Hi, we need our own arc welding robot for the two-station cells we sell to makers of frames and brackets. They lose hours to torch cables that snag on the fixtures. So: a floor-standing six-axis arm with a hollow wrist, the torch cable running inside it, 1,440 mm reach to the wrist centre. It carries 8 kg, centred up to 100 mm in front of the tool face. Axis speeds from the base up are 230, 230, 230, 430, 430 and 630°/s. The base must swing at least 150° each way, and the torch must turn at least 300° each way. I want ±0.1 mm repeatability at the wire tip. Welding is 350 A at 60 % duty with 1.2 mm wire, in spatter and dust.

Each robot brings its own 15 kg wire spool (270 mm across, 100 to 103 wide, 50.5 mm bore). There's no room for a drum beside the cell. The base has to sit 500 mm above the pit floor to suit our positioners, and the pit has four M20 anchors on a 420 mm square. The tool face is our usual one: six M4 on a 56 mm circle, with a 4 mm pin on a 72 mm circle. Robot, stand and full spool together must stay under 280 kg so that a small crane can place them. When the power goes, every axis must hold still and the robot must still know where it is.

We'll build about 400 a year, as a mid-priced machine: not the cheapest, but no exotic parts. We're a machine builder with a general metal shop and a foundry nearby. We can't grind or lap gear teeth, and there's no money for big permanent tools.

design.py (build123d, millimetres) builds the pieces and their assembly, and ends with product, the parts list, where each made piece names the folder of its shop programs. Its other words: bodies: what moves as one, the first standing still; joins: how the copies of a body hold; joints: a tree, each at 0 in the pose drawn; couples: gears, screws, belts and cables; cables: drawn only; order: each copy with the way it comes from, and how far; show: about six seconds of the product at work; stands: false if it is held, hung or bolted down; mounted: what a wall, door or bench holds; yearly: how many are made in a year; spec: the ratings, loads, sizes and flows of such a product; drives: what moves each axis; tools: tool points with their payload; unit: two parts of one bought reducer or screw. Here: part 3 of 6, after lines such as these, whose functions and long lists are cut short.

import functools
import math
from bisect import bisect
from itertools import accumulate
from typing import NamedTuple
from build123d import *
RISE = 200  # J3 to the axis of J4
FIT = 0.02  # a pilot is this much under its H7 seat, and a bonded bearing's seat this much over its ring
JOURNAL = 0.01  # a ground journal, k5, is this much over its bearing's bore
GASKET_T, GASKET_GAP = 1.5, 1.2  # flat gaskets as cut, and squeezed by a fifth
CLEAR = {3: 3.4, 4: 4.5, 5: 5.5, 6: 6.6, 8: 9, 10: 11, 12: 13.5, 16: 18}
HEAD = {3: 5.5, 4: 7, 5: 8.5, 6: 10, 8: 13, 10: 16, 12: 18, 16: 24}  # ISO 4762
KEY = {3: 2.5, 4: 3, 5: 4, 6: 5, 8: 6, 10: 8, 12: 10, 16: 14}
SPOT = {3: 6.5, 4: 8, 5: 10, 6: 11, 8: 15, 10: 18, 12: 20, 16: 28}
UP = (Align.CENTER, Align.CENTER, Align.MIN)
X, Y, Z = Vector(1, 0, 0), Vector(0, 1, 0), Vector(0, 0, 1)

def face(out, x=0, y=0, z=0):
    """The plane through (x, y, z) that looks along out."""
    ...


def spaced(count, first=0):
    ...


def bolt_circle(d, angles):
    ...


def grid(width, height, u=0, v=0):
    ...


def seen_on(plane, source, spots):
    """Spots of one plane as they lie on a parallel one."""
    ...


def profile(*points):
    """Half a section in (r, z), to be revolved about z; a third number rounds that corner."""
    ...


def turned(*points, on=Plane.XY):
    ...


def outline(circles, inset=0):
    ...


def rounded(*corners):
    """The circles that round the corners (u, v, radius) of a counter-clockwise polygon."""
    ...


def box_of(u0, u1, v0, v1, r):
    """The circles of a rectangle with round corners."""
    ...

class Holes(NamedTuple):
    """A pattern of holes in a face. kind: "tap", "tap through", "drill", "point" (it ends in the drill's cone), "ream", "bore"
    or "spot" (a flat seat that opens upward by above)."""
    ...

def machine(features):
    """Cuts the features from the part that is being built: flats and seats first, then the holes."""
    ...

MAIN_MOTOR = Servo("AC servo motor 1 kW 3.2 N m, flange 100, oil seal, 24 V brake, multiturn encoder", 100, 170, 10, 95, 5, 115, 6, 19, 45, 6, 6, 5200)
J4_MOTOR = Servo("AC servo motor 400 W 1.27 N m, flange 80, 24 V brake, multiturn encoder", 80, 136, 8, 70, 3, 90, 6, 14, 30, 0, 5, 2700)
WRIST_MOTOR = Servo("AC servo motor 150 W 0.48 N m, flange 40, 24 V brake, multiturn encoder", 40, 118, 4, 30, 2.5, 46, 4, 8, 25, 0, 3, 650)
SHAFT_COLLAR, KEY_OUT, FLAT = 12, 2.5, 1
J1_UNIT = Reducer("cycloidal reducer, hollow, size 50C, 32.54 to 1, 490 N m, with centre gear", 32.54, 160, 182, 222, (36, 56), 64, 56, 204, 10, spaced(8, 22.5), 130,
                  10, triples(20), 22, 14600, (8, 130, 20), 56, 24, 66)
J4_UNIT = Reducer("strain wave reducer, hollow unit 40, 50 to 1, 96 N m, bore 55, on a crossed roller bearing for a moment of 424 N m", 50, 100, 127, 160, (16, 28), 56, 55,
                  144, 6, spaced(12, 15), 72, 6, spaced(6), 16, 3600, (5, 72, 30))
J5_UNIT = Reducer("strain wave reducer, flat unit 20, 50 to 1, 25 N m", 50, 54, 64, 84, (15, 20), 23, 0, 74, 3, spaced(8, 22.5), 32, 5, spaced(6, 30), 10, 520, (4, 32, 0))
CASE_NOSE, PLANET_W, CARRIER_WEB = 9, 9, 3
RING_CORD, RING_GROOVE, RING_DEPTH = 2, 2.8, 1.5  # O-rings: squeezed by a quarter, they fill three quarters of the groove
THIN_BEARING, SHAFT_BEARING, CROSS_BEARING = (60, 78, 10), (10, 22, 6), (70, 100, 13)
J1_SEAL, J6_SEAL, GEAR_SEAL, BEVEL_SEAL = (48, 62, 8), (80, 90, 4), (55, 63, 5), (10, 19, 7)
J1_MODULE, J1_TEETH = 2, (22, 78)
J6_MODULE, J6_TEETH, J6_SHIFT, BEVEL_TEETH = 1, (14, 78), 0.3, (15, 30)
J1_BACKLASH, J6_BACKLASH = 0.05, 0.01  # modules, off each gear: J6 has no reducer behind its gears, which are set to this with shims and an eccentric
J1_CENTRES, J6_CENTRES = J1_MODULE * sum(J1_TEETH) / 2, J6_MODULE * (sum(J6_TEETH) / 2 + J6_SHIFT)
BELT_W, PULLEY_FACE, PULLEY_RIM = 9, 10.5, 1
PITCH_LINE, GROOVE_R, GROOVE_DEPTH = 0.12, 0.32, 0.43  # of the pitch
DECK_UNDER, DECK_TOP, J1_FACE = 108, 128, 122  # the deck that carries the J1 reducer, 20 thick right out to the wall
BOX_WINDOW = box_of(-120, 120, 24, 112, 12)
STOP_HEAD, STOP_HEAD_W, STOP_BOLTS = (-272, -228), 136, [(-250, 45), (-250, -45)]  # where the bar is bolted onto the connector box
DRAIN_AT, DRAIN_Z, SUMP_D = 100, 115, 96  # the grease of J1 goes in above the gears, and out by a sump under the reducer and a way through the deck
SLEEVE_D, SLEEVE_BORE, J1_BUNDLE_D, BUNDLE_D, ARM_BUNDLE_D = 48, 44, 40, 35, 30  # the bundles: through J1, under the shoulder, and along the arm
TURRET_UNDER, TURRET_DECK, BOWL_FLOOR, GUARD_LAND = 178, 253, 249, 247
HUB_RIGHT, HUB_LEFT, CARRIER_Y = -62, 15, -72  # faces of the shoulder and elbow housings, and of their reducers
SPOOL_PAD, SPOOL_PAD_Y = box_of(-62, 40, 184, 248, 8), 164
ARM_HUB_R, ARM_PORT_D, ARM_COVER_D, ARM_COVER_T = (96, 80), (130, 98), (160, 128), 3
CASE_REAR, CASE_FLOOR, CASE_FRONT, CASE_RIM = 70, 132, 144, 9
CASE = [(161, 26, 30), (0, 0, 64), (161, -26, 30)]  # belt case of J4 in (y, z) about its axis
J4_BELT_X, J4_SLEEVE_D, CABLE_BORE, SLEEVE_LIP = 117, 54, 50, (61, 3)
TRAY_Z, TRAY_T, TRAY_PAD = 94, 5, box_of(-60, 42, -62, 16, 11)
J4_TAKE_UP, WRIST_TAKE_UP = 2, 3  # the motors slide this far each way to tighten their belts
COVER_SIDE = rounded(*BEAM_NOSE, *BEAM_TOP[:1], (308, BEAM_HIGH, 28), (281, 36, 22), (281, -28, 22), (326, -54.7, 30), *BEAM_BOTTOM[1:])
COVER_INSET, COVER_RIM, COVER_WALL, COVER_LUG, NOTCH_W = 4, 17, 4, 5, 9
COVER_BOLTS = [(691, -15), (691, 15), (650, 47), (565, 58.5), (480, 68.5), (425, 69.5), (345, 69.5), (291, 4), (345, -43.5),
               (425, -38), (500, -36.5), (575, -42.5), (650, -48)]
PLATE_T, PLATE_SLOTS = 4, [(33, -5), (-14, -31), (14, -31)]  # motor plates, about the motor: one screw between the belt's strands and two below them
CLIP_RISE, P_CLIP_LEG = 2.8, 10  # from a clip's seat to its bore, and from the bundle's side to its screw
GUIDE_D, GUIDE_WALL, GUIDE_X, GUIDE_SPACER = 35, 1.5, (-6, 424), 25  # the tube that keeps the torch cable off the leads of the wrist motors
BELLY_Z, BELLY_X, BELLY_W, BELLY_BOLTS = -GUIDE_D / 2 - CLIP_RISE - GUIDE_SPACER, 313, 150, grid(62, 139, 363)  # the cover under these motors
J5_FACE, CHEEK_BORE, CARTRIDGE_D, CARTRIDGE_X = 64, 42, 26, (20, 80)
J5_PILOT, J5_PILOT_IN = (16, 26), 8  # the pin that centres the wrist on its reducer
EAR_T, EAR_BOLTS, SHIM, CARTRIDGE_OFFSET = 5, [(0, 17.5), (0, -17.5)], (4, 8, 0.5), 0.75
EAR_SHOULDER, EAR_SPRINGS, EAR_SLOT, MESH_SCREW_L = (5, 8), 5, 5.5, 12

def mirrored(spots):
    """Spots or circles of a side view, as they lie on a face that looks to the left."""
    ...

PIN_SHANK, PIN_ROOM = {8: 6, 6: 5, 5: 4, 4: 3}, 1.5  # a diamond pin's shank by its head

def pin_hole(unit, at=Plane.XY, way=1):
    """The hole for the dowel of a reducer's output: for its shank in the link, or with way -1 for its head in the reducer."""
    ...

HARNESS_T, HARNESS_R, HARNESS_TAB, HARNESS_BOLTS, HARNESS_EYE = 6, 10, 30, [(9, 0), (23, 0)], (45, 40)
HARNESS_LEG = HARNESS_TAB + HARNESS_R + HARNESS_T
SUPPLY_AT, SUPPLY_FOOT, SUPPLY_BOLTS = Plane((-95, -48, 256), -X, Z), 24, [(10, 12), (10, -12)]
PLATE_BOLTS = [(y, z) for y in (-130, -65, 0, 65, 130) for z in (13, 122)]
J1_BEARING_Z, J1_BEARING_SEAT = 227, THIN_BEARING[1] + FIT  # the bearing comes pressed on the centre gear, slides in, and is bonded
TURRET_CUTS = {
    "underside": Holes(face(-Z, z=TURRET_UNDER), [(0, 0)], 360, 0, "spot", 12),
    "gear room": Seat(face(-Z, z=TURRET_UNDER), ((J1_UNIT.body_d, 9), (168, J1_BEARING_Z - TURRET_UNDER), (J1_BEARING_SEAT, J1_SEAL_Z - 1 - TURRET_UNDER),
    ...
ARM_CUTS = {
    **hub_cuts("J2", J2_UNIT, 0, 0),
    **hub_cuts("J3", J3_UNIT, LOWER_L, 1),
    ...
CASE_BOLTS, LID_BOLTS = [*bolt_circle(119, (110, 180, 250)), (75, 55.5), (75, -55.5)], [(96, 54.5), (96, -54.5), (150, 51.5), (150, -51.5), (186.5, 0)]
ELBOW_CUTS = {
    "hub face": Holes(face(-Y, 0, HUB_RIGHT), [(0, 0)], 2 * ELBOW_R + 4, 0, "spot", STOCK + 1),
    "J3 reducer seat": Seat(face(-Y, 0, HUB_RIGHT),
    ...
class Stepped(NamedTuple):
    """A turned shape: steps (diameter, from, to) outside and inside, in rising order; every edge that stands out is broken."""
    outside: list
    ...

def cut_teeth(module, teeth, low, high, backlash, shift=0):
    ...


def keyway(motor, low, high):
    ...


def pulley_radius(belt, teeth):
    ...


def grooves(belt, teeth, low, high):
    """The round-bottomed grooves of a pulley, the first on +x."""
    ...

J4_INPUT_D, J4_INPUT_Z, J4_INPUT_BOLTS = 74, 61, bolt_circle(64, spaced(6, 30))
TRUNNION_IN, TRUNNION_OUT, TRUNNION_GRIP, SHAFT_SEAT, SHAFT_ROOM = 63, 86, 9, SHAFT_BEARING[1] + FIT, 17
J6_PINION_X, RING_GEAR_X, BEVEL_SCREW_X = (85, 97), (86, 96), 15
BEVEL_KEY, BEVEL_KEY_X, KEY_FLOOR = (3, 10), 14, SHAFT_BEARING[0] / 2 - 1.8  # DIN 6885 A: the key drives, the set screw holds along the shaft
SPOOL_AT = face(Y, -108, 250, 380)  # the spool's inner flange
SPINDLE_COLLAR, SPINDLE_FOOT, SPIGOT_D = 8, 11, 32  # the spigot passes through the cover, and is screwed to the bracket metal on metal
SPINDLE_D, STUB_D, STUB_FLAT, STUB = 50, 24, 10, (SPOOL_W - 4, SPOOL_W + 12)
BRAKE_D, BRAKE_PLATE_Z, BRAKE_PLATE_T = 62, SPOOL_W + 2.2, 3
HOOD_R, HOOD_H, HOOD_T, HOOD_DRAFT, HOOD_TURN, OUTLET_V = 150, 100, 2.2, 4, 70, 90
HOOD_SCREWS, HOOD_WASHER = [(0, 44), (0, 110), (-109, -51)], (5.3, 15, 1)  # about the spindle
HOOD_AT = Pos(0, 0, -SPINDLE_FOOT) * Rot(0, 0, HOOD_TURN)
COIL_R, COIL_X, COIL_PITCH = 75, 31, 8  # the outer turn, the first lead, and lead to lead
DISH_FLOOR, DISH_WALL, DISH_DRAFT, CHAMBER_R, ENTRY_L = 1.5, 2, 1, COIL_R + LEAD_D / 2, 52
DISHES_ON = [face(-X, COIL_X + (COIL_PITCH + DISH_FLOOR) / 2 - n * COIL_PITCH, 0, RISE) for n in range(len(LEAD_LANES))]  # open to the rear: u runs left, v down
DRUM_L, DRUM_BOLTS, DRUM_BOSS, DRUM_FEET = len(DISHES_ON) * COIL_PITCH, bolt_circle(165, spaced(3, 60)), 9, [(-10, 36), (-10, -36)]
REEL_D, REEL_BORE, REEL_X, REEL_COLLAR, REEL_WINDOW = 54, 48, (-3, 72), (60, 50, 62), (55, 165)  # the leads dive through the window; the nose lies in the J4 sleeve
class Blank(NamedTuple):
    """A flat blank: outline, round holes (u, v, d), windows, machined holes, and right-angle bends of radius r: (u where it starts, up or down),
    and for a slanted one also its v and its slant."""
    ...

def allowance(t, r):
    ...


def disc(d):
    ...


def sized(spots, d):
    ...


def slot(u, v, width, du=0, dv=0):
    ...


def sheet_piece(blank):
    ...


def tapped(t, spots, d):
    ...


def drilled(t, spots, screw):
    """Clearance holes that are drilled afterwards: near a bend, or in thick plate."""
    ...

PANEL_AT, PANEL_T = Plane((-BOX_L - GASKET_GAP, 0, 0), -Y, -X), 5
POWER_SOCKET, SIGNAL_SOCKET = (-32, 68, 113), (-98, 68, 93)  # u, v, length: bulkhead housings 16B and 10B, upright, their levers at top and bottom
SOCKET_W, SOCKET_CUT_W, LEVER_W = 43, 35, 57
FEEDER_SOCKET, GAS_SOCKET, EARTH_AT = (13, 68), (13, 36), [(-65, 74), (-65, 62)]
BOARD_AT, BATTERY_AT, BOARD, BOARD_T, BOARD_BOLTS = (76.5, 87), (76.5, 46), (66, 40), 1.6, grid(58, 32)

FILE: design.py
HEXAGON_STANDOFF_AF = 5.5  # width across flats
HEXAGON_STANDOFF_DEPTH = 5.0  # thread depth from each end; half of L where it runs right through
BATTERY, HOLDER_T, BOARD_PLUGS = (52, 30, 15), 2, [(19, 6), (-22, 0)]
DOOR_EDGE, DOOR_WINDOW, DOOR_BOLTS = box_of(29, 124, 20, 116, 5), box_of(40, 113, 27, 109, 3), grid(83, 64, 76, 68)  # the battery is changed here, with the power on


def socket_bolts(socket):
    return grid(32, socket[2] - 10, *socket[:2])


def moved(spots, by):
    return [(u + by[0], v + by[1]) for u, v in spots]


FEEDER_SOCKET_BOLTS = bolt_circle(32, spaced(4, 45))
BATTERY_BOLTS, STANDOFFS = [(31, 0), (-31, 0)], moved(BOARD_BOLTS, BOARD_AT)
PANEL_EDGE = box_of(-138, 138, 5, 130, 6)
SOCKET_CUTS = [box_of(u - SOCKET_CUT_W / 2, u + SOCKET_CUT_W / 2, v - l / 2 + 13.5, v + l / 2 - 13.5, 3) for u, v, l in (POWER_SOCKET, SIGNAL_SOCKET)]
CONNECTOR_PLATE = Blank(PANEL_T, PANEL_EDGE, [*sized(PLATE_BOLTS, CLEAR[5]), (*FEEDER_SOCKET, 20.5)], [*SOCKET_CUTS, DOOR_WINDOW], {
    "socket holes": tapped(PANEL_T, socket_bolts(POWER_SOCKET) + socket_bolts(SIGNAL_SOCKET), 4),
    "feeder socket holes": tapped(PANEL_T, moved(FEEDER_SOCKET_BOLTS, FEEDER_SOCKET), 3),
    "door holes": tapped(PANEL_T, DOOR_BOLTS, 4),
    "earth holes": tapped(PANEL_T, EARTH_AT, 5),
    "gas hole": Holes(face(Z, z=PANEL_T), [GAS_SOCKET], 12, PANEL_T + 1),
})
PLATE_GASKET = Blank(GASKET_T, PANEL_EDGE, sized(PLATE_BOLTS, CLEAR[5]), [BOX_WINDOW])
BATTERY_DOOR = Blank(3, DOOR_EDGE, [*sized(DOOR_BOLTS, CLEAR[4]), *sized(STANDOFFS, CLEAR[3])], cuts={"holder holes": tapped(3, moved(BATTERY_BOLTS, BATTERY_AT), 3)})
DOOR_GASKET = Blank(GASKET_T, DOOR_EDGE, sized(DOOR_BOLTS, CLEAR[4]), [DOOR_WINDOW])
HUB_COVERS = [Blank(ARM_COVER_T, disc(d), sized(ARM_CUTS[f"{joint} cover holes"].at, CLEAR[4])) for d, joint in zip(ARM_COVER_D, ("J2", "J3"))]
# steel rings that spread the load of the output screws' heads over the casting
OUTPUT_RINGS = [Blank(5, disc(d - 5), [(0, 0, bore), *sized(holes.at, holes.d)])
                for d, bore, holes in zip(ARM_PORT_D, (76, 54), (ARM_CUTS["J2 output holes"], ARM_CUTS["J3 output holes"]))]
# the stop bar bears the drive's whole torque; at full speed and reach its neck bends 20 degrees and takes up 600 J, and it is then renewed from outside
STOP_SIDE = [(-113, 9, 6), (STOP_HEAD[1], 17, 12), (STOP_HEAD[1], STOP_HEAD_W / 2, 10), (STOP_HEAD[0], STOP_HEAD_W / 2, 10)]
STOP_BAR = Blank(20, rounded(*STOP_SIDE, *mirrored(STOP_SIDE)), cuts=drilled(20, STOP_BOLTS, 16))
BRAKE_PLATE = Blank(BRAKE_PLATE_T, disc(BRAKE_D), windows=[box_of(-STUB_D / 2 - 0.2, STUB_FLAT + 0.2, -STUB_D / 2 - 0.2, STUB_D / 2 + 0.2, 4)])

# the belt case is shut by a cover round the cables, and by a lid over the motor's pulley and screws
CASE_SPLIT = 85.5
split_at = lambda way, inset, r: [(CASE_SPLIT + way * (inset + r), way * side * (59.8 - inset - r), r) for side in (1, -1)]
inside_rim = lambda circles: [(u, v, r - CASE_RIM - 2) for u, v, r in circles]
CASE_COVER = Blank(3, [*split_at(-1, 0.2, 3), CASE[1]], [*sized(CASE_BOLTS, CLEAR[4]), (0, 0, J4_SLEEVE_D + 2)])
CASE_LID = Blank(3, [CASE[0], *split_at(1, 0.2, 3), CASE[2]], sized(LID_BOLTS, CLEAR[4]))
CASE_GASKET = Blank(GASKET_T, CASE, sized(CASE_BOLTS + LID_BOLTS, CLEAR[4]),
                    [[*inside_rim(CASE[1:2]), *split_at(-1, 10, 5)], [*inside_rim(CASE[:1]), *split_at(1, 12, 5), *inside_rim(CASE[2:])]])
SIDE_GASKET = Blank(GASKET_T, [(u, v, r - COVER_INSET) for u, v, r in COVER_SIDE], sized(COVER_BOLTS, CLEAR[4]), [[(u, v, r - COVER_RIM) for u, v, r in COVER_SIDE]])
J4_CLAMP = Blank(5, box_of(-37.5, 37.5, -37.5, 37.5, 5), [(0, 0, 64)], cuts={"motor holes": tapped(5, J4_MOTOR.bolts, J4_MOTOR.screw)})
MOTOR_PLATE = Blank(PLATE_T, rounded((43, 22, 8), (-25, 22, 8), (-25, -38, 8), (26, -38, 8), (43, -21, 8)), [(0, 0, WRIST_MOTOR.pilot + 0.3)],
                    [slot(u, v, CLEAR[4], du=2 * WRIST_TAKE_UP) for u, v in PLATE_SLOTS], {"motor holes": tapped(PLATE_T, WRIST_MOTOR.bolts, 4)})

# the cover of the wrist motors: u runs forward under them, then up in front of them
BELLY_T, BELLY_FLOOR, GUIDE_HOLE = 3, 99, GUIDE_D + 6.6
BELLY_UP, BELLY_FRONT = BELLY_FLOOR + allowance(BELLY_T, BELLY_T) - (BELLY_Z + BELLY_T), BELLY_X + BELLY_FLOOR + BELLY_T
BELLY_SIDE = [(BELLY_UP + 38.5, 62.5, 4), (BELLY_FLOOR - 8, 62.5, 3), (BELLY_FLOOR - 8, BELLY_W / 2, 4), (0, BELLY_W / 2, 8)]
GUIDE_CLIP = (BELLY_X + 17, -GUIDE_D / 2 - P_CLIP_LEG)
MOTOR_COVER = Blank(BELLY_T, rounded(*BELLY_SIDE, *mirrored(BELLY_SIDE)),
                    [(BELLY_UP, 0, GUIDE_HOLE), *sized(moved(BELLY_BOLTS, (-BELLY_X, 0)), CLEAR[4]), *sized(moved([GUIDE_CLIP], (-BELLY_X, 0)), CLEAR[6])],
                    bends=[(BELLY_FLOOR, 1)], r=BELLY_T)

HARNESS_UP = HARNESS_TAB + allowance(HARNESS_T, HARNESS_R) - (HARNESS_R + HARNESS_T)
HARNESS_BRACKET = Blank(HARNESS_T, rounded((0, -10, 6), *[(HARNESS_UP + h, v, 5) for h, v in ((30, -10), (50, 20), (50, 55), (30, 55), (21, 10))], (0, 10, 6)),
                        cuts=drilled(HARNESS_T, HARNESS_BOLTS, 6), bends=[(HARNESS_TAB, 1)], r=HARNESS_R)
HARNESS_CLIP_HOLE = Holes(Plane((HARNESS_LEG, *HARNESS_EYE), -Z, X), [(0, 0)], 6, HARNESS_T + 1, "tap through")

SUPPLY_LEG, ARCH_EYE = SUPPLY_FOOT + HARNESS_R, (-24.5, 126)  # v and height
SUPPLY_UP = SUPPLY_FOOT + allowance(HARNESS_T, HARNESS_R) - (HARNESS_R + HARNESS_T)
SUPPLY_EDGE = [(104, -24), (114, -35), (136, -35), (136, 14), (104, 24)]
SUPPLY_BRACKET = Blank(HARNESS_T, rounded((0, -24, 6), *[(SUPPLY_UP + h, v, 5) for h, v in SUPPLY_EDGE], (0, 24, 6)),
                       cuts=drilled(HARNESS_T, SUPPLY_BOLTS, 6), bends=[(SUPPLY_FOOT, 1)], r=HARNESS_R)
SUPPLY_CUTS = {"clip hole": Holes(Plane((SUPPLY_LEG, *ARCH_EYE), -Y, -X), [(0, 0)], 6, HARNESS_T + 1, "tap through")}

# the guard behind the shoulder motor: u runs back along its foot, then up; v to the right
J2_GUARD_X, J2_GUARD_T, J2_GUARD_R, J2_GUARD_FOOT = 52, 6, 10, 24
J2_GUARD_AT = Plane((J2_GUARD_X, 0, GUARD_LAND), -X, Z)
J2_GUARD_UP = J2_GUARD_FOOT + allowance(J2_GUARD_T, J2_GUARD_R) - (GUARD_LAND + J2_GUARD_R + J2_GUARD_T)
J2_GUARD = Blank(J2_GUARD_T, rounded((0, -91, 10), (0, -135, 10), *[(J2_GUARD_UP + z, -y, 8) for y, z in ((135, 285), (190, 285), (237, 325), (237, 437), (91, 455))]),
                 cuts=drilled(J2_GUARD_T, seen_on(J2_GUARD_AT, Plane.XY, TURRET_CUTS["guard holes"].at), 6), bends=[(J2_GUARD_FOOT, 1)], r=J2_GUARD_R)

# the guard behind the elbow motor: u runs forward along its tab, then outward; v down
J3_GUARD_AT, J3_GUARD_T, J3_GUARD_R, J3_GUARD_TAB = face(Y, -82, HUB_LEFT), 5, 8, 17
J3_GUARD_OUT = J3_GUARD_TAB + allowance(J3_GUARD_T, J3_GUARD_R) - (HUB_LEFT + J3_GUARD_R + J3_GUARD_T)
J3_GUARD = Blank(J3_GUARD_T, rounded((0, 34, 5), (0, -14, 5), *[(J3_GUARD_OUT + y, -z, 5) for y, z in ((198, 14), (198, -86), (110, -86), (50, -34))]),
                 cuts=drilled(J3_GUARD_T, seen_on(J3_GUARD_AT, face(Y), ELBOW_CUTS["guard holes"].at), 5), bends=[(J3_GUARD_TAB, 1)], r=J3_GUARD_R)

# the feeder tray: u runs to the left, v back; its tongue carries all leads across the plane of the lower arm, on the side of J3 that the arm never reaches
TRAY_AT, TRAY_LIP, TRAY_BACK, FEEDER_BOLTS = Plane((0, 0, TRAY_Z), Y, Z), 122, 214, [(-122, 46), (-122, -46)]
WRIST_HOLE, J4_HOLE, GROMMET_D, EYE_BOLT_AT = (COIL_X - 1.5 * COIL_PITCH, COIL_R), (112, 94), 35, (-46, 46)
TRAY_CLIPS, TONGUE_CLIP, TONGUE_SPACER = [(-60, -44), (-202, -44)], (85, -158), 35
TRAY_END = TRAY_LIP + allowance(TRAY_T, TRAY_T) + 22
TONGUE = [(-78, -20, 8), (-100, -46, 8), (-168, -46, 8), (-168, -95, 8), (-69, -95, 8), (-64, -60, 8), (-48, -40, 8)]
on_tray = lambda *spots: seen_on(TRAY_AT, Plane.XY, spots)
TRAY = Blank(TRAY_T, rounded((50, -40, 6), (70, -58, 6), (70, -140, 8), (TRAY_END, -140, 6), (TRAY_END, -20, 6), (112, -20, 6), (104, 12, 8), (60, 28, 8), (60, TRAY_BACK, 8),
                             (-78, TRAY_BACK, 8), *TONGUE),
             [*sized(on_tray(*ELBOW_CUTS["tray holes"].at), CLEAR[6]), *sized(on_tray(EYE_BOLT_AT), CLEAR[8]), *sized(on_tray(*ELBOW_CUTS["J3 plug hole"].at), 14),
              *sized(on_tray(WRIST_HOLE, J4_HOLE), GROMMET_D)], [slot(u, v, CLEAR[10], dv=20) for u, v in on_tray(*FEEDER_BOLTS)],
             {"clip holes": tapped(TRAY_T, on_tray(*TRAY_CLIPS, TONGUE_CLIP), 6), "drum holes": tapped(TRAY_T, on_tray(*DRUM_FEET), 4)}, [(TRAY_LIP, 1)], TRAY_T)

# the stand of the lead drum, which also shuts its last dish: u runs forward along its foot, then up; v to the left
STAND_AT, STAND_T, STAND_W = face(Z, -20, 0, TRAY_Z + TRAY_T), 2, 96
STAND_FOOT = DISHES_ON[0].origin.X - DRUM_L - 2 * STAND_T - STAND_AT.origin.X
STAND_EYE = STAND_FOOT + allowance(STAND_T, STAND_T) + RISE - STAND_AT.origin.Z - 2 * STAND_T
STAND_RIM, STAND_BOLTS = (STAND_EYE, 0, CHAMBER_R + DISH_WALL), [(STAND_EYE - v, u) for u, v in DRUM_BOLTS]

DRUM_STAND = Blank(STAND_T, [(4, STAND_W / 2 - 4, 4), (4, 4 - STAND_W / 2, 4), (STAND_EYE - 72, -STAND_W / 2 - 6, -6), STAND_RIM, (*STAND_BOLTS[1], 7), STAND_RIM,
                             (*STAND_BOLTS[2], 7), STAND_RIM, (STAND_EYE - ENTRY_L + 4, STAND_RIM[2] - 4, 4), (STAND_FOOT + 16, STAND_W / 2 + 6, -6)],
                   [(STAND_EYE, 0, REEL_D + 2), *sized(STAND_BOLTS + seen_on(STAND_AT, Plane.XY, DRUM_FEET), CLEAR[4])], bends=[(STAND_FOOT, 1)], r=STAND_T)

# the spool bracket: u runs back along the turret, outward, and back again; v up
BRACKET_AT, BRACKET_T, BRACKET_R, BRACKET_FOOT = Plane((42, SPOOL_PAD_Y, 0), -X, Y), 8, 15, 88
BRACKET_WEB = BRACKET_FOOT + allowance(BRACKET_T, BRACKET_R)
BRACKET_KNEE = BRACKET_WEB + SPOOL_AT.origin.Y - SPINDLE_FOOT - SPOOL_PAD_Y - 2 * (BRACKET_R + BRACKET_T)
BRACKET_ARM = BRACKET_KNEE + allowance(BRACKET_T, BRACKET_R)
BRACKET_EYE = BRACKET_ARM + BRACKET_AT.origin.X - BRACKET_FOOT - 2 * BRACKET_R - BRACKET_T - SPOOL_AT.origin.X
# an outrigger runs on behind the cover and is bent round its rim; the conduit's gland is screwed into it, and points up
GLAND_ON = face(-X, -HOOD_R - 7 - BRACKET_T, OUTLET_V, HOOD_H / 2)
OUTRIGGER_BEND, OUTRIGGER_END, OUTRIGGER_W = -GLAND_ON.origin.X - BRACKET_T - BRACKET_R, 228, 44
on_outrigger = lambda s, side: tuple((Pos(BRACKET_EYE, SPOOL_AT.origin.Z) * Rot(0, 0, HOOD_TURN) * Pos(s, side * OUTRIGGER_W / 2 - OUTLET_V)).position)[:2]
OUTRIGGER = [(*on_outrigger(s, side), r) for s, side, r in ((90, -1, 30), (OUTRIGGER_END, -1, 12), (OUTRIGGER_END, 1, 12), (110, 1, 30))]
SPOOL_BRACKET = Blank(BRACKET_T, rounded((0, 184, 8), (BRACKET_WEB + 7, 184, 10), (BRACKET_KNEE - 7, 215, 10), (BRACKET_EYE + 10, 215, 20), (BRACKET_EYE + 32, 330, 20),
                                         *OUTRIGGER, (BRACKET_EYE + 15, 412, 20), (BRACKET_ARM + 4, 412, 14), (BRACKET_ARM + 4, 335, 3.5), (BRACKET_KNEE - 9, 335, 10),
                                         (BRACKET_WEB + 9, 250, 10), (0, 250, 8)),
                      [(BRACKET_EYE, SPOOL_AT.origin.Z, CLEAR[12])], cuts=drilled(BRACKET_T, seen_on(BRACKET_AT, face(Y), TURRET_CUTS["spool holes"].at), 8),
                      bends=[(BRACKET_FOOT, 1), (BRACKET_KNEE, -1), (on_outrigger(OUTRIGGER_BEND, 0)[0], 1, on_outrigger(OUTRIGGER_BEND, 0)[1], HOOD_TURN)], r=BRACKET_R)
SPOOL_IN_BRACKET = BRACKET_AT.location.inverse() * SPOOL_AT.location
BRACKET_CUTS = {
    "cover holes": Holes(Plane(SPOOL_IN_BRACKET * Pos(0, 0, -SPINDLE_FOOT)), HOOD_SCREWS, CLEAR[5], BRACKET_T + 1),
    "gland hole": Holes(Plane(SPOOL_IN_BRACKET * HOOD_AT * GLAND_ON.location), [(0, 0)], 20, BRACKET_T + 1, "tap through", fine=1.5),
}


def make_connector_plate():
    return sheet_piece(CONNECTOR_PLATE)


def make_plate_gasket():
    return sheet_piece(PLATE_GASKET)


def make_battery_door():
    return sheet_piece(BATTERY_DOOR)


def make_door_gasket():
    return sheet_piece(DOOR_GASKET)


def make_harness_bracket():
    with BuildPart() as bracket:
        add(sheet_piece(HARNESS_BRACKET))
        machine({"clip hole": HARNESS_CLIP_HOLE})
    return bracket.part


def make_supply_bracket():
    with BuildPart() as bracket:
        add(sheet_piece(SUPPLY_BRACKET))
        machine(SUPPLY_CUTS)
    return bracket.part


def make_stop_bar():
    return sheet_piece(STOP_BAR)


def make_shoulder_ring():
    return sheet_piece(OUTPUT_RINGS[0])


def make_elbow_ring():
    return sheet_piece(OUTPUT_RINGS[1])


def make_brake_plate():
    return sheet_piece(BRAKE_PLATE)


def make_drum_stand():
    return sheet_piece(DRUM_STAND)


def make_motor_cover():
    return sheet_piece(MOTOR_COVER)


def make_shoulder_cover():
    return sheet_piece(HUB_COVERS[0])


def make_elbow_cover():
    return sheet_piece(HUB_COVERS[1])


def make_case_cover():
    return sheet_piece(CASE_COVER)


def make_case_lid():
    return sheet_piece(CASE_LID)


def make_case_gasket():
    return sheet_piece(CASE_GASKET)


def make_side_gasket():
    return sheet_piece(SIDE_GASKET)


def make_j4_clamp_plate():
    return sheet_piece(J4_CLAMP)


def make_motor_plate():
    return sheet_piece(MOTOR_PLATE)


def make_shoulder_guard():
    return sheet_piece(J2_GUARD)


def make_elbow_guard():
    return sheet_piece(J3_GUARD)


def make_feeder_tray():
    return sheet_piece(TRAY)


def make_spool_bracket():
    with BuildPart() as bracket:
        add(sheet_piece(SPOOL_BRACKET))
        machine(BRACKET_CUTS)
    return bracket.part


def make_battery_board():
    with BuildPart() as board:
        with BuildSketch():
            Rectangle(*BOARD)
            with Locations(*BOARD_BOLTS):
                Circle(1.6, mode=Mode.SUBTRACT)
        extrude(amount=BOARD_T)
    return board.part


# ---------------------------------------------------------------- bought: servo motors, their insides
def tube(inner, outer, low, high):
    return turned((inner / 2, low), (outer / 2, low), (outer / 2, high), (inner / 2, high))


def rod(d, low, high):
    return tube(0, d, low, high)


def journal(motor):
    return motor.shaft + (5 if motor.key else 2)


def motor_bearing_size(motor):
    return journal(motor) + 0.1, journal(motor) + 0.2 * motor.square, 0.06 * motor.length


def motor_sockets(motor):
    """Where the power and the encoder plug take their cables, and which way these leave."""
    s, l = motor.square, motor.length
    if motor is WRIST_MOTOR:
        return [((0.46 * s, way * 0.12 * s, 0.9 * l), X) for way in (1, -1)]
    return [((0.7 * s, 0, 0.68 * l), X), ((0.62 * s, 0, 0.91 * l), X)]


@functools.cache
def make_motor_housing(motor):
    s, l = motor.square, motor.length
    _, race, width = motor_bearing_size(motor)
    with BuildPart() as housing:
        with BuildSketch():
            RectangleRounded(s, s, 0.08 * s)
            with Locations(*motor.bolts):
                Circle(CLEAR[motor.screw] / 2, mode=Mode.SUBTRACT)
        extrude(amount=motor.flange)
        with BuildSketch(Plane.XY.offset(motor.flange)):
            Rectangle(s - 1, s - 1)
            with Locations(*motor.bolts):  # flutes that let the screws in
                Circle(HEAD[motor.screw] / 2 + 1, mode=Mode.SUBTRACT)
            Rectangle(motor.pcd - 2, motor.pcd - 2, rotation=45, mode=Mode.INTERSECT)
        extrude(amount=0.82 * l - motor.flange)
        revolve(profile((0, 0.82 * l), (0.37 * s, 0.82 * l), (0.36 * s, l, 0.05 * s), (0, l)), Axis.Z)  # encoder cap
        revolve(profile(*Stepped([(motor.pilot - FIT, -motor.pilot_h, 0.5)]).points()), Axis.Z)
        for (x, y, z), _ in motor_sockets(motor):
            add(face(X, 0, y, z) * rod(0.2 * s, 0.3 * s, x))
        bore = journal(motor) / 2 + 0.5
        revolve(profile((0, -motor.pilot_h), (bore, -motor.pilot_h), (bore, 0.03 * l), (race / 2, 0.03 * l), (race / 2, 0.1 * l), (0.4 * s, 0.1 * l),
                        (0.4 * s, 0.73 * l), (race / 2, 0.73 * l), (race / 2, 0.73 * l + width), (bore, 0.73 * l + width),
                        (bore, 0.83 * l), (0.29 * s, 0.83 * l), (0.29 * s, 0.97 * l), (0, 0.97 * l)), Axis.Z, mode=Mode.SUBTRACT)
    return housing.part


@functools.cache
def make_motor_stator(motor):
    s, l = motor.square, motor.length
    with BuildPart() as stator:  # the laminated stack with a winding head at each end
        revolve(profile((0.27 * s, 0.12 * l), (0.36 * s, 0.12 * l), (0.36 * s, 0.17 * l), (0.4 * s, 0.17 * l), (0.4 * s, 0.49 * l), (0.36 * s, 0.49 * l),
                        (0.36 * s, 0.54 * l), (0.27 * s, 0.54 * l), (0.27 * s, 0.49 * l), (0.24 * s, 0.49 * l), (0.24 * s, 0.17 * l), (0.27 * s, 0.17 * l)), Axis.Z)
    return stator.part


def end_hole(d):
    return 2.5 * d + 2


def shaft_end(d, screw, end, way, length):
    """Cuts a flat of that length and a tapped hole into a shaft end that looks along way."""
    add(Solid.make_box(d, 2 * d, length, Plane((d / 2 - FLAT, -d, min(end, end - way * length)))), mode=Mode.SUBTRACT)
    add(rod(screw, *sorted((end, end - way * end_hole(screw)))), mode=Mode.SUBTRACT)


@functools.cache
def make_motor_rotor(motor):
    s, l, end = motor.square, motor.length, -motor.shaft_l
    collar = -SHAFT_COLLAR if motor.key else -2
    with BuildPart() as rotor:
        revolve(profile(*Stepped([(motor.shaft - FIT, end, collar), (journal(motor), collar, 0.17 * l), (0.46 * s, 0.17 * l, 0.49 * l),
                                  (journal(motor), 0.49 * l, 0.82 * l), (0.14 * s, 0.82 * l, 0.92 * l)], edge=0.4).points()), Axis.Z)
        if motor.key:
            add(Solid.make_box(motor.shaft / 2 + KEY_OUT, motor.key - FIT, collar - end - 5, Plane((0, (FIT - motor.key) / 2, end + 2))))
            add(rod(motor.end_screw, end, end + end_hole(motor.end_screw)), mode=Mode.SUBTRACT)
        else:
            shaft_end(motor.shaft - FIT, motor.end_screw, end, -1, collar - end - 1)
    return rotor.part


@functools.cache
def make_motor_brake(motor):
    s, l = motor.square, motor.length
    with BuildPart() as brake:  # coil body, armature, friction disc and end plate
        revolve(profile((journal(motor) / 2 + 0.2, 0.58 * l), (0.38 * s, 0.58 * l), (0.38 * s, 0.595 * l), (0.31 * s, 0.595 * l), (0.31 * s, 0.615 * l),
                        (0.4 * s, 0.615 * l), (0.4 * s, 0.72 * l), (journal(motor) / 2 + 2, 0.72 * l), (journal(motor) / 2 + 2, 0.615 * l),
                        (journal(motor) / 2 + 0.2, 0.615 * l)), Axis.Z)
    return brake.part


@functools.cache
def make_motor_encoder(motor):
    s, l = motor.square, motor.length
    with BuildPart() as encoder:
        add(rod(0.5 * s, 0.83 * l, 0.95 * l))
        add(rod(0.14 * s + 0.3, 0.83 * l, 0.925 * l), mode=Mode.SUBTRACT)
    return encoder.part


@functools.cache
def make_motor_bearing(motor):
    bore, race, width = motor_bearing_size(motor)
    with BuildPart() as bearing:
        add(tube(bore, race, 0, width))
    return bearing.part


# ---------------------------------------------------------------- bought: reducers, their teeth left off
ECCENTRIC = 1.3


def races(unit):
    """The diameters of a cycloidal reducer's main bearings, and where its hold flange starts."""
    return unit.out_d - 6, unit.out_d + 8, 0.72 * unit.length


def disc_width(unit):
    return (races(unit)[2] - unit.out_t - 1.5) / 2


def pillars(unit):
    return bolt_circle(0.66 * unit.out_d, spaced(3, 60))


def cranks(unit):
    return bolt_circle(2 * unit.crank_r, spaced(3))


def ring_z(unit):
    return unit.flange[1] + 3.5


def face_ring(unit):
    """The bore of the O-ring in the output face, which keeps the grease from the output screws."""
    return (SUMP_D if unit is J1_UNIT else unit.bore) + 8


def case_shell(unit, top):
    """The outside of a reducer's case: body, bolted flange, and pilot."""
    revolve(profile(*Stepped([(unit.body_d - FIT, CASE_NOSE - 2 * (unit is J5_UNIT), unit.flange[0]), (unit.flange_d, *unit.flange),
                              (unit.body_d - FIT, unit.flange[1], top)]).points()), Axis.Z)
    with Locations(*[(u, v, unit.flange[0]) for u, v in unit.case_bolts]):
        Cylinder(CLEAR[unit.case_screw] / 2, unit.flange_t, align=UP, mode=Mode.SUBTRACT)


def output_threads(unit):
    return Holes(face(-Z), mirrored(unit.out_bolts), unit.out_screw, unit.out_t - 2, "tap through")


def make_cycloid_case(unit):
    _, race, hold = races(unit)
    with BuildPart() as case:
        case_shell(unit, unit.length - 1)
        add([rod(race, 0, unit.out_t), rod(race, hold, unit.length), rod(unit.out_d, 0, unit.length)], mode=Mode.SUBTRACT)
        add(tube(unit.body_d - 2 * RING_DEPTH, unit.body_d + 1, ring_z(unit) - RING_GROOVE / 2, ring_z(unit) + RING_GROOVE / 2), mode=Mode.SUBTRACT)
    return case.part


def make_cycloid_carrier(unit):
    race, _, hold = races(unit)
    with BuildPart() as carrier:
        revolve(profile(*Stepped([(unit.out_d - FIT, 0, 12), (race, 12, unit.out_t)], [(unit.bore, 0, unit.out_t)]).points()), Axis.Z)
        add(tube(unit.bore, race, hold, unit.length))
        with Locations(*[(u, v, unit.out_t - 1) for u, v in pillars(unit)]):
            Cylinder(0.075 * unit.out_d, hold - unit.out_t + 2, align=UP)
        with Locations(*[(u, v, CARRIER_WEB) for u, v in cranks(unit)]):
            Cylinder(0.06 * unit.out_d, unit.length, align=UP, mode=Mode.SUBTRACT)
            if unit.planet_z < unit.out_t:
                Cylinder(unit.planet_r + 1, PLANET_W + 1, align=UP, mode=Mode.SUBTRACT)
        add(tube(face_ring(unit) + RING_CORD - RING_GROOVE, face_ring(unit) + RING_CORD + RING_GROOVE, 0, RING_DEPTH), mode=Mode.SUBTRACT)
        machine({"threads": output_threads(unit), "pin hole": pin_hole(unit, way=-1)})
    return carrier.part


def make_cycloid_disc(unit):
    """A disc with its 39 lobes, drawn about the reducer's axis: it lies one eccentricity to +x."""
    r = unit.out_d / 2 - 2 * ECCENTRIC - 0.3
    with BuildPart() as lobed:
        with BuildSketch():
            with BuildLine():
                Spline(*[(ECCENTRIC + x, y) for k, a in enumerate(spaced(78)) for x, y in bolt_circle(2 * r + ECCENTRIC * (2 - 4 * (k % 2)), [a])], periodic=True)
            make_face()
            Circle(unit.bore / 2 + 1, mode=Mode.SUBTRACT)
            with Locations(*pillars(unit)):
                Circle(0.075 * unit.out_d + 2 * ECCENTRIC, mode=Mode.SUBTRACT)
            with Locations(*cranks(unit)):
                Circle(0.06 * unit.out_d, mode=Mode.SUBTRACT)
        extrude(amount=disc_width(unit))
    return lobed.part


def make_cycloid_crank(unit):
    with BuildPart() as crank:
        add(rod(0.12 * unit.out_d, CARRIER_WEB + 0.5, max(unit.length, unit.planet_z + PLANET_W)))
        add(rod(2 * unit.planet_r, unit.planet_z, unit.planet_z + PLANET_W))
    return crank.part


def make_cycloid_bearing(unit):
    inner, outer, _ = races(unit)
    with BuildPart() as bearing:
        add(tube(inner + 0.1, outer, 0, unit.out_t - 12.5))
    return bearing.part


def make_cycloid_seal(unit):
    r, outer = unit.out_d / 2, races(unit)[1] / 2
    with BuildPart() as seal:
        revolve(profile((r + 1, CASE_NOSE), (outer, CASE_NOSE), (outer, 12), (outer - 1, 12), (outer - 1, CASE_NOSE + 1), (r + 1.6, CASE_NOSE + 1), (r + 0.8, 11.8),
                        (r - 0.5, 11.2)), Axis.Z)
    return seal.part


INPUT_SCREW_Z = 8.5


def make_input_gear(unit, motor):
    top, floor = HUB_LEFT - CARRIER_Y - SHAFT_COLLAR - 1, HUB_LEFT - CARRIER_Y - motor.shaft_l
    with BuildPart() as gear:
        revolve(profile(*Stepped([(2 * (unit.crank_r - unit.planet_r) - 1, unit.planet_z, floor - 6), (unit.bore - 3, floor - 6, top)],
                                 [(SPOT[6], unit.planet_z, INPUT_SCREW_Z), (CLEAR[6], INPUT_SCREW_Z, floor), (motor.shaft, floor, top)], 0.3).points()), Axis.Z)
        add(keyway(motor, floor, top), mode=Mode.SUBTRACT)
    return gear.part


def make_centre_gear():
    unit, big, seat = J1_UNIT, TURRET_DECK - MAIN_MOTOR.shaft_l + 2 - J1_FACE, J1_BEARING_Z - J1_FACE
    with BuildPart() as gear:
        revolve(profile(*Stepped([(unit.bore - 0.2, 48, unit.planet_z), (2 * (unit.crank_r - unit.planet_r) - 1, unit.planet_z, big),
                                  (J1_MODULE * (J1_TEETH[1] + 2), big, big + 14), (65, big + 14, seat), (THIN_BEARING[0], seat, seat + THIN_BEARING[2])],
                                  [(SLEEVE_D + 2, 48, seat + THIN_BEARING[2])]).points()), Axis.Z)
        cut_teeth(J1_MODULE, J1_TEETH[1], big, big + 14, J1_BACKLASH)
    return gear.part


def make_j4_reducer_case():
    unit = J4_UNIT
    with BuildPart() as case:  # with the circular spline
        case_shell(unit, unit.length)
        add([rod(unit.out_d + 0.2, 0, unit.out_t + 0.3), rod(104, unit.out_t + 4, 38), rod(99.4, 0, 50), rod(62.4, 0, unit.length)], mode=Mode.SUBTRACT)
    return case.part


def make_j4_reducer_output():
    unit = J4_UNIT
    with BuildPart() as output:  # with the flexspline
        revolve(profile(*Stepped([(unit.out_d - FIT, 0, unit.out_t), (99, unit.out_t, 49)], [(unit.bore, 0, unit.out_t), (97, unit.out_t, 49)], 0.3).points()), Axis.Z)
        machine({"threads": output_threads(unit), "pin hole": pin_hole(unit, way=-1)})
    return output.part


J4_INPUT_THREADS = Holes(face(Z, z=J4_INPUT_Z), J4_INPUT_BOLTS, 4, 4.5, "tap through")


def make_j4_wave_generator():
    unit = J4_UNIT
    with BuildPart() as generator:
        revolve(profile(*Stepped([(62, unit.out_t + 1, 39), (96.6, 39, 48), (62, 48, unit.length + 0.5), (J4_INPUT_D - FIT, unit.length + 0.5, J4_INPUT_Z)],
                                 [(unit.bore, unit.out_t + 1, J4_INPUT_Z)], 0.3).points()), Axis.Z)
        machine({"threads": J4_INPUT_THREADS})
    return generator.part


def make_j5_reducer_case():
    unit = J5_UNIT
    with BuildPart() as case:  # seats from outside, on the flange's inner face
        case_shell(unit, unit.length)
        add([rod(unit.out_d + 0.2, 0, unit.out_t + 0.3), rod(51.4, 0, 19.5), rod(10.2, 0, unit.length)], mode=Mode.SUBTRACT)
    return case.part


def make_j5_reducer_output():
    unit = J5_UNIT
    with BuildPart() as output:
        revolve(profile(*Stepped([(unit.out_d - FIT, 0, unit.out_t), (51, unit.out_t, 19)], edge=0.3).points()), Axis.Z)
        add([rod(49.4, unit.out_t, 19), rod(J5_PILOT[0], 0, J5_PILOT_IN)], mode=Mode.SUBTRACT)
        machine({"threads": output_threads(unit), "pin hole": pin_hole(unit, way=-1)})
    return output.part


PULLEY_SHAFT_Y = 94  # where the two driven shafts under the side covers end


def make_j5_wave_generator():
    end = PULLEY_SHAFT_Y - J5_FACE
    with BuildPart() as generator:
        revolve(profile(*Stepped([(49, 12, 18.5), (SHAFT_BEARING[0] - FIT, 18.5, end)], edge=0.3).points()), Axis.Z)
        shaft_end(SHAFT_BEARING[0] - FIT, 4, end, 1, 6.5)
    return generator.part


# ---------------------------------------------------------------- bought: belts, pulleys, bevel gears, bearings and seals
def belt_point(belt, s, h):
    """The point s along the belt from the top of the driven pulley, and h outside its pitch line."""
    r1, r2, a = belt.radius(belt.driven), belt.radius(belt.motor), belt.slant
    run, arc = belt.centres * math.cos(a), r2 * (math.pi - 2 * a)
    if s < run:
        return (r1 + h) * math.sin(a) + s * math.cos(a), (r1 + h) * math.cos(a) - s * math.sin(a)
    if s < run + arc:
        t = math.pi / 2 - a - (s - run) / r2
        return belt.centres + (r2 + h) * math.cos(t), (r2 + h) * math.sin(t)
    if s < 2 * run + arc:
        return belt.centres + (r2 + h) * math.sin(a) - (s - run - arc) * math.cos(a), -(r2 + h) * math.cos(a) - (s - run - arc) * math.sin(a)
    t = a - math.pi / 2 - (s - 2 * run - arc) / r1
    return (r1 + h) * math.cos(t), (r1 + h) * math.sin(t)


def make_belt(belt):
    p, back = belt.pitch, 0.27 * belt.pitch
    tooth = [(-0.31, -PITCH_LINE), (-0.15, -0.48), (0.15, -0.48), (0.31, -PITCH_LINE)]
    with BuildPart() as loop:
        with BuildSketch(Plane.XY.offset(-BELT_W / 2)):
            add(outline([(0, 0, belt.radius(belt.driven) + back), (belt.centres, 0, belt.radius(belt.motor) + back)]))
            add(Face(Wire.make_polygon([belt_point(belt, (k + 0.5 + u) * p, h * p) for k in range(belt.teeth) for u, h in tooth])), mode=Mode.SUBTRACT)
        extrude(amount=BELT_W, dir=Z)
    return loop.part


def pulley_places(belt, plane):
    """The driven and the motor pulley, each turned so that a groove takes a tooth of the belt."""
    run = belt.centres * math.cos(belt.slant)
    first = math.pi / 2 - belt.slant
    driven = first + belt.pitch / 2 / belt.radius(belt.driven)
    motor = first - ((belt.pitch / 2 - run) % belt.pitch) / belt.radius(belt.motor)
    return plane.location * Rot(0, 0, math.degrees(driven)), plane.location * Pos(belt.centres, 0) * Rot(0, 0, math.degrees(motor))


PULLEY_WEB = 2.5
PULLEY_GAP = 0.8  # the J6 pulley seats on its shaft's end alone: its hub stands this far off the bearing, so that the end screw can't load the balls


def make_pulley(belt, teeth, bore, screw, end, hub_d=0, hub_z=0):
    """A flanged pulley about its middle plane, with a blind D bore up to end and a seat for the shaft's end screw."""
    r, half = pulley_radius(belt, teeth), PULLEY_FACE / 2
    with BuildPart() as pulley:
        add(rod(2 * r, -half, half))
        add(grooves(belt, teeth, -half, half), mode=Mode.SUBTRACT)
        add([rod(2 * r + belt.pitch, half, half + PULLEY_RIM), rod(2 * r + belt.pitch, -half - PULLEY_RIM, -half)])
        if hub_d:
            add(rod(hub_d, hub_z, -half))
        with BuildSketch(Plane.XY.offset(end)):
            Circle(bore / 2)
            with Locations((bore - FLAT, 0)):
                Rectangle(bore, bore, mode=Mode.SUBTRACT)
        extrude(amount=-30, mode=Mode.SUBTRACT)
        add([rod(CLEAR[screw], end, 10), rod(HEAD[screw] + 0.6, end + PULLEY_WEB, 10)], mode=Mode.SUBTRACT)
    return pulley.part


BEVEL_FACE = 4.7


def bevel_wheel(teeth, mate, first_gap, back):
    """A straight bevel wheel with its cone's apex at the origin; back continues its section from the heel to the axis."""
    m, cone = J6_MODULE, math.atan2(teeth, mate)
    reach, virtual = m * math.hypot(teeth, mate) / 2, teeth / math.cos(cone)
    heel = lambda h: (reach * math.sin(cone) + h * math.cos(cone), reach * math.cos(cone) - h * math.sin(cone))
    toe = lambda h: tuple(v * (1 - BEVEL_FACE / reach) for v in heel(h))
    pitch, pressure = m * virtual / 2, math.radians(20)
    involute = lambda r: math.tan(math.acos(min(pitch * math.cos(pressure) / r, 1))) - math.acos(min(pitch * math.cos(pressure) / r, 1))
    half = lambda h: (math.pi / 2 + J6_BACKLASH) / virtual - involute(pitch) + involute(pitch + h)
    flank = [((pitch + h) * math.cos(half(h)) - pitch, (pitch + h) * math.sin(half(h))) for h in (-1.25 * m, -0.5 * m, 0.3 * m, 1.15 * m)]
    gap = [Vector(heel(h)[0], w, heel(h)[1]) for h, w in flank + [(h, -w) for h, w in flank[::-1]]]
    cutter = Solid.make_loft([Wire.make_polygon([p * f for p in gap]) for f in (0.6, 1.1)], ruled=True)
    revolve(profile((0, toe(-1.6 * m)[1]), toe(-1.6 * m), toe(m), heel(m), heel(-1.6 * m), *back), Axis.Z)
    add([Rot(0, 0, a) * cutter for a in spaced(teeth, first_gap)], mode=Mode.SUBTRACT)


def make_bevel_pinion(first_gap):
    seat, end = TRUNNION_IN - J6_CENTRES, PULLEY_SHAFT_Y - J6_CENTRES
    r, ground, step = SHAFT_BEARING[0] / 2, (SHAFT_BEARING[0] + JOURNAL) / 2, TRUNNION_OUT - J6_CENTRES
    with BuildPart() as pinion:
        bevel_wheel(*BEVEL_TEETH, first_gap, [(6, seat), (ground, seat), (ground, step), (r, step), (r, end), (0, end)])
        shaft_end(SHAFT_BEARING[0], 4, end, 1, PULLEY_SHAFT_Y - TRUNNION_OUT)
    return pinion.part


def make_bevel_gear():
    with BuildPart() as gear:
        bevel_wheel(*BEVEL_TEETH[::-1], 0, [(13, 10), (8.5, 10), (8.5, CARTRIDGE_X[0] - 1), (6.8, CARTRIDGE_X[0] - 1), (6.8, CARTRIDGE_X[0]), (0, CARTRIDGE_X[0])])
        add([rod(SHAFT_BEARING[0] + FIT, 0, CARTRIDGE_X[0]), face(-X, z=BEVEL_SCREW_X) * rod(3, 0, 10)], mode=Mode.SUBTRACT)
        Box(KEY_FLOOR + BEVEL_KEY[0] + 0.2, BEVEL_KEY[0] + FIT, CARTRIDGE_X[0], align=(Align.MIN, Align.CENTER, Align.MIN), mode=Mode.SUBTRACT)
    return gear.part


def make_bevel_key():
    with BuildPart() as key:
        with BuildSketch():
            SlotOverall(BEVEL_KEY[1], BEVEL_KEY[0] + 0.015)  # tight in its seat, P9
        extrude(amount=BEVEL_KEY[0])
    return key.part


def bearing_ring(size, outer, rollers):
    """One ring of a bearing that stands on z = 0; its rolling bodies are drawn as a ridge on the inner ring."""
    d, big, b = size
    middle, h, gap = (d + big) / 4, 0.3 * min(b, (big - d) / 2), 0.25 if rollers else 0.15 * (big - d) / 2
    with BuildPart() as ring:
        if outer:
            revolve(profile((middle + gap, 0), (big / 2 - 0.3, 0), (big / 2, 0.3), (big / 2, b - 0.3), (big / 2 - 0.3, b), (middle + gap, b), (middle + gap, b / 2 + h),
                            (middle + gap + h / 2 + 0.1, b / 2), (middle + gap, b / 2 - h)), Axis.Z)
        else:
            revolve(profile((d / 2 + 0.3, 0), (middle - gap, 0), (middle - gap, b / 2 - h), (middle + gap - 0.1, b / 2 - h), (middle + gap + h / 2, b / 2),
                            (middle + gap - 0.1, b / 2 + h), (middle - gap, b / 2 + h), (middle - gap, b), (d / 2 + 0.3, b), (d / 2, b - 0.3), (d / 2, 0.3)), Axis.Z)
    return ring.part


def make_thin_bearing_outer():
    return bearing_ring(THIN_BEARING, True, False)


def make_thin_bearing_inner():
    return bearing_ring(THIN_BEARING, False, False)


def make_cross_bearing_outer():
    return bearing_ring(CROSS_BEARING, True, True)


def make_cross_bearing_inner():
    return bearing_ring(CROSS_BEARING, False, True)


def make_shaft_bearing_outer():
    with BuildPart() as ring:
        revolve(profile(*Stepped([(SHAFT_BEARING[1], 0, SHAFT_BEARING[2])], [(13.9, 0, SHAFT_BEARING[2])], 0.3).points()), Axis.Z)
    return ring.part


def make_shaft_bearing_inner():
    with BuildPart() as ring:
        add(tube(SHAFT_BEARING[0], 13.8, 0, SHAFT_BEARING[2]))
    return ring.part


SHAFT_SEAL_D, SHAFT_SEAL_OD, SHAFT_SEAL_W = J1_SEAL  # the shaft, the housing's bore, and the width
SHAFT_SEAL_DUST = 0  # dust lips: 0 for type A, 1 for type AS


def make_shaft_seal_seal():
    r, h, w = SHAFT_SEAL_D / 2, (SHAFT_SEAL_OD - SHAFT_SEAL_D) / 2, SHAFT_SEAL_W  # h is the room between shaft and housing
    ring = [(0.93, 0), (1, 0.1), (1, 0.9), (0.93, 1), (0.76, 1), (0.72, 0.95), (0.72, 0.28)]
    # the lip touches the shaft at 0.72 of the width: steep (45 deg) on the oil side, shallow (25 deg) on the air side
    lip = [(0.3, 0.28), (0.25, 0.42), (0.3, 0.56), (0.3, 0.76), (0.36, 0.8), (0.36, 0.88), (0.3, 0.95), (0.23, 0.95), (0, 0.72), (0.205, 0.28), (0.22, 0)]
    with BuildPart() as seal:
        with BuildSketch(Plane.XZ):
            with BuildLine():
                Polyline(*[(r + a * h, b * w) for a, b in ring], *[(r + a * w, b * w) for a, b in lip], close=True)
            make_face()
            with Locations((r + 0.34 * w, 0.66 * w)):
                Circle(0.07 * w)  # the garter spring, in its groove, a little to the air side of the edge
            if SHAFT_SEAL_DUST:
                with BuildLine():
                    Polyline(*[(r + a * w, b * w) for a, b in [(0.25, 0.02), (0.25, 0.2), (0, 0.1), (0, 0.04)]], close=True)
                make_face()
        revolve(axis=Axis.Z)
    return seal.part


def make_slim_seal(d, big, b):
    with BuildPart() as seal:
        revolve(profile((big / 2, 0), (big / 2, b), (d / 2 + 1, b), (d / 2 - 0.2, 0.3 * b), (d / 2 + 0.8, 0.15 * b), (d / 2 + 2, b - 1.2), (big / 2 - 1.2, b - 1.2),
                        (big / 2 - 1.2, 0)), Axis.Z)
    return seal.part


def make_o_ring(bore):
    with BuildPart() as ring:
        Torus((bore + RING_CORD) / 2, RING_CORD / 2)
    return ring.part


def make_v_ring():
    """Its lip is bent against a face at z = 0, and its bore grips the J4 sleeve."""
    r = J4_SLEEVE_D / 2
    bore = r - 0.6  # as sold it is 49, and is stretched on
    with BuildPart() as ring:
        revolve(profile((bore, -7), (r + 4, -7), (r + 5, -3), (r + 1.8, -2.6), (r + 5, -0.4), (r + 4.6, 0.2), (bore, -2.2)), Axis.Z)
    return ring.part

def make_end_cap():
    with BuildPart() as cap:
        revolve(profile((0, 0), (CHEEK_BORE / 2 + 0.35, 0), (CHEEK_BORE / 2 + 0.35, 4), (CHEEK_BORE / 2 - 1.5, 4), (CHEEK_BORE / 2 - 1.5, 1.5), (0, 1.5)), Axis.Z)
    return cap.part


# ---------------------------------------------------------------- bought: fasteners and fittings
def hexagon_socket(top, across, depth):
    with BuildSketch(Plane.XY.offset(top)) as socket:
        RegularPolygon(across / 2, 6, major_radius=False)
    extrude(socket.sketch, amount=-depth, mode=Mode.SUBTRACT)


@functools.cache
def make_cap_screw(d, length):
    r, head = d / 2, HEAD[d] / 2
    with BuildPart() as screw:
        revolve(profile((0, -length), (0.78 * r, -length), (r, 0.12 * d - length), (r, 0), (head, 0), (head, 0.9 * d), (0.9 * head, d), (0, d)), Axis.Z)
        hexagon_socket(d, KEY[d], 0.55 * d)
    return screw.part


@functools.cache
def make_set_screw(d, length):
    with BuildPart() as screw:
        revolve(profile((0, -length), (0.38 * d, -length), (d / 2, 0.12 * d - length), (d / 2, 0), (0, 0)), Axis.Z)
        hexagon_socket(0, d / 2, 0.4 * length)
    return screw.part


SHOULDER_SCREW_B, SHOULDER_SCREW_NECK, SHOULDER_SCREW_HEAD = 8, (3, 2), (9, 4)  # thread length, and diameter and length of neck and head
DISC_SPRING = (5.2, 10, 0.5)  # DIN 2093 A, 0.75 high when free
DISC_FITTED = (EAR_SHOULDER[1] - EAR_T) / EAR_SPRINGS


def make_shoulder_screw():
    """The end of its shoulder lies on z = 0."""
    (d, length), (neck, neck_l), (head, head_l) = EAR_SHOULDER, SHOULDER_SCREW_NECK, SHOULDER_SCREW_HEAD
    with BuildPart() as screw:
        revolve(profile(*Stepped([(4, -SHOULDER_SCREW_B, -neck_l), (neck, -neck_l, 0), (d, 0, length), (head, length, length + head_l)], edge=0.15).points()), Axis.Z)
        hexagon_socket(length + head_l, 2.5, 2)
    return screw.part


def make_disc_spring():
    """As it sits in its stack, between the ear and the screw's head."""
    (bore, d, t), high = DISC_SPRING, DISC_FITTED
    with BuildPart() as spring:
        revolve(profile((d / 2, 0), (d / 2, t), (bore / 2, high), (bore / 2, high - t)), Axis.Z)
    return spring.part


def make_dowel(d, length):
    with BuildPart() as dowel:
        revolve(profile(*Stepped([(d, 0, length)], edge=d / 10).points()), Axis.Z)
    return dowel.part


DIAMOND_LAND, DIAMOND_FLANK = 1, 30  # the width of a diamond pin's two lands, and the angle of its flanks
DIAMOND_PRESS, DIAMOND_GAP = 0.015, 0.3  # its shank, p6, is this much over the reamed H7 hole; its head ends this far from the floor of the reducer's hole


def make_diamond_pin(d):
    """A round shank, and a larger head that seats on the link, bears on two lands at +y and -y, and has room along x."""
    r, head, lead, top = (PIN_SHANK[d] + DIAMOND_PRESS) / 2, (d - FIT) / 2, d / 10, 2 * d + PIN_ROOM - DIAMOND_GAP
    slope = math.tan(math.radians(DIAMOND_FLANK))
    tip = head + DIAMOND_LAND / 2 / slope
    with BuildPart() as pin:
        revolve(profile((0, 0), (r - lead, 0), (r, lead), (r, d), (head, d), (head, top - lead), (head - lead, top), (0, top)), Axis.Z)
        with BuildSketch(Plane.XY.offset(d)):
            Circle(d)
            Polygon((tip * slope, 0), (0, tip), (-tip * slope, 0), (0, -tip), align=None, mode=Mode.SUBTRACT)
        extrude(amount=top - d, mode=Mode.SUBTRACT)
    return pin.part


def make_nut(d, across, height):
    with BuildPart() as nut:
        with BuildSketch():
            RegularPolygon(across / 2, 6, major_radius=False)
            Circle(d / 2, mode=Mode.SUBTRACT)
        extrude(amount=height)
    return nut.part


LOCK_NUTS = {4: (7, 3.2, 5), 5: (8, 4.7, 6.2), 6: (10, 5.2, 7), 10: (16, 8.4, 11.4)}  # ISO 10511: across flats, hexagon and overall height
PLATE_WASHER, SPACER = (4.3, 9, 0.8), (6.4, 12)


def make_lock_nut(d):
    across, hexagon, height = LOCK_NUTS[d]
    with BuildPart() as nut:
        add(make_nut(d, across, hexagon))
        revolve(profile((d / 2, hexagon), (0.47 * across, hexagon), (0.4 * across, height), (d / 2, height)), Axis.Z)
    return nut.part


PLUG_L = 8


def make_grease_plug():
    with BuildPart() as plug:  # its thread tapers 1 to 16
        revolve(profile(*Stepped([(10, -PLUG_L, 0)], edge=0.6).points()), Axis.Z)
        hexagon_socket(0, 5, 4)
    return plug.part


def make_washer(bore, d, t):
    with BuildPart() as washer:
        add(tube(bore, d, 0, t))
    return washer.part


EYE_BOLT_L, EYE_BOLT_COLLAR, EYE_BOLT_RING = 13, (20, 6), (20, 36)  # DIN 580 M8: thread length, the collar's diameter and height, the ring inside and outside
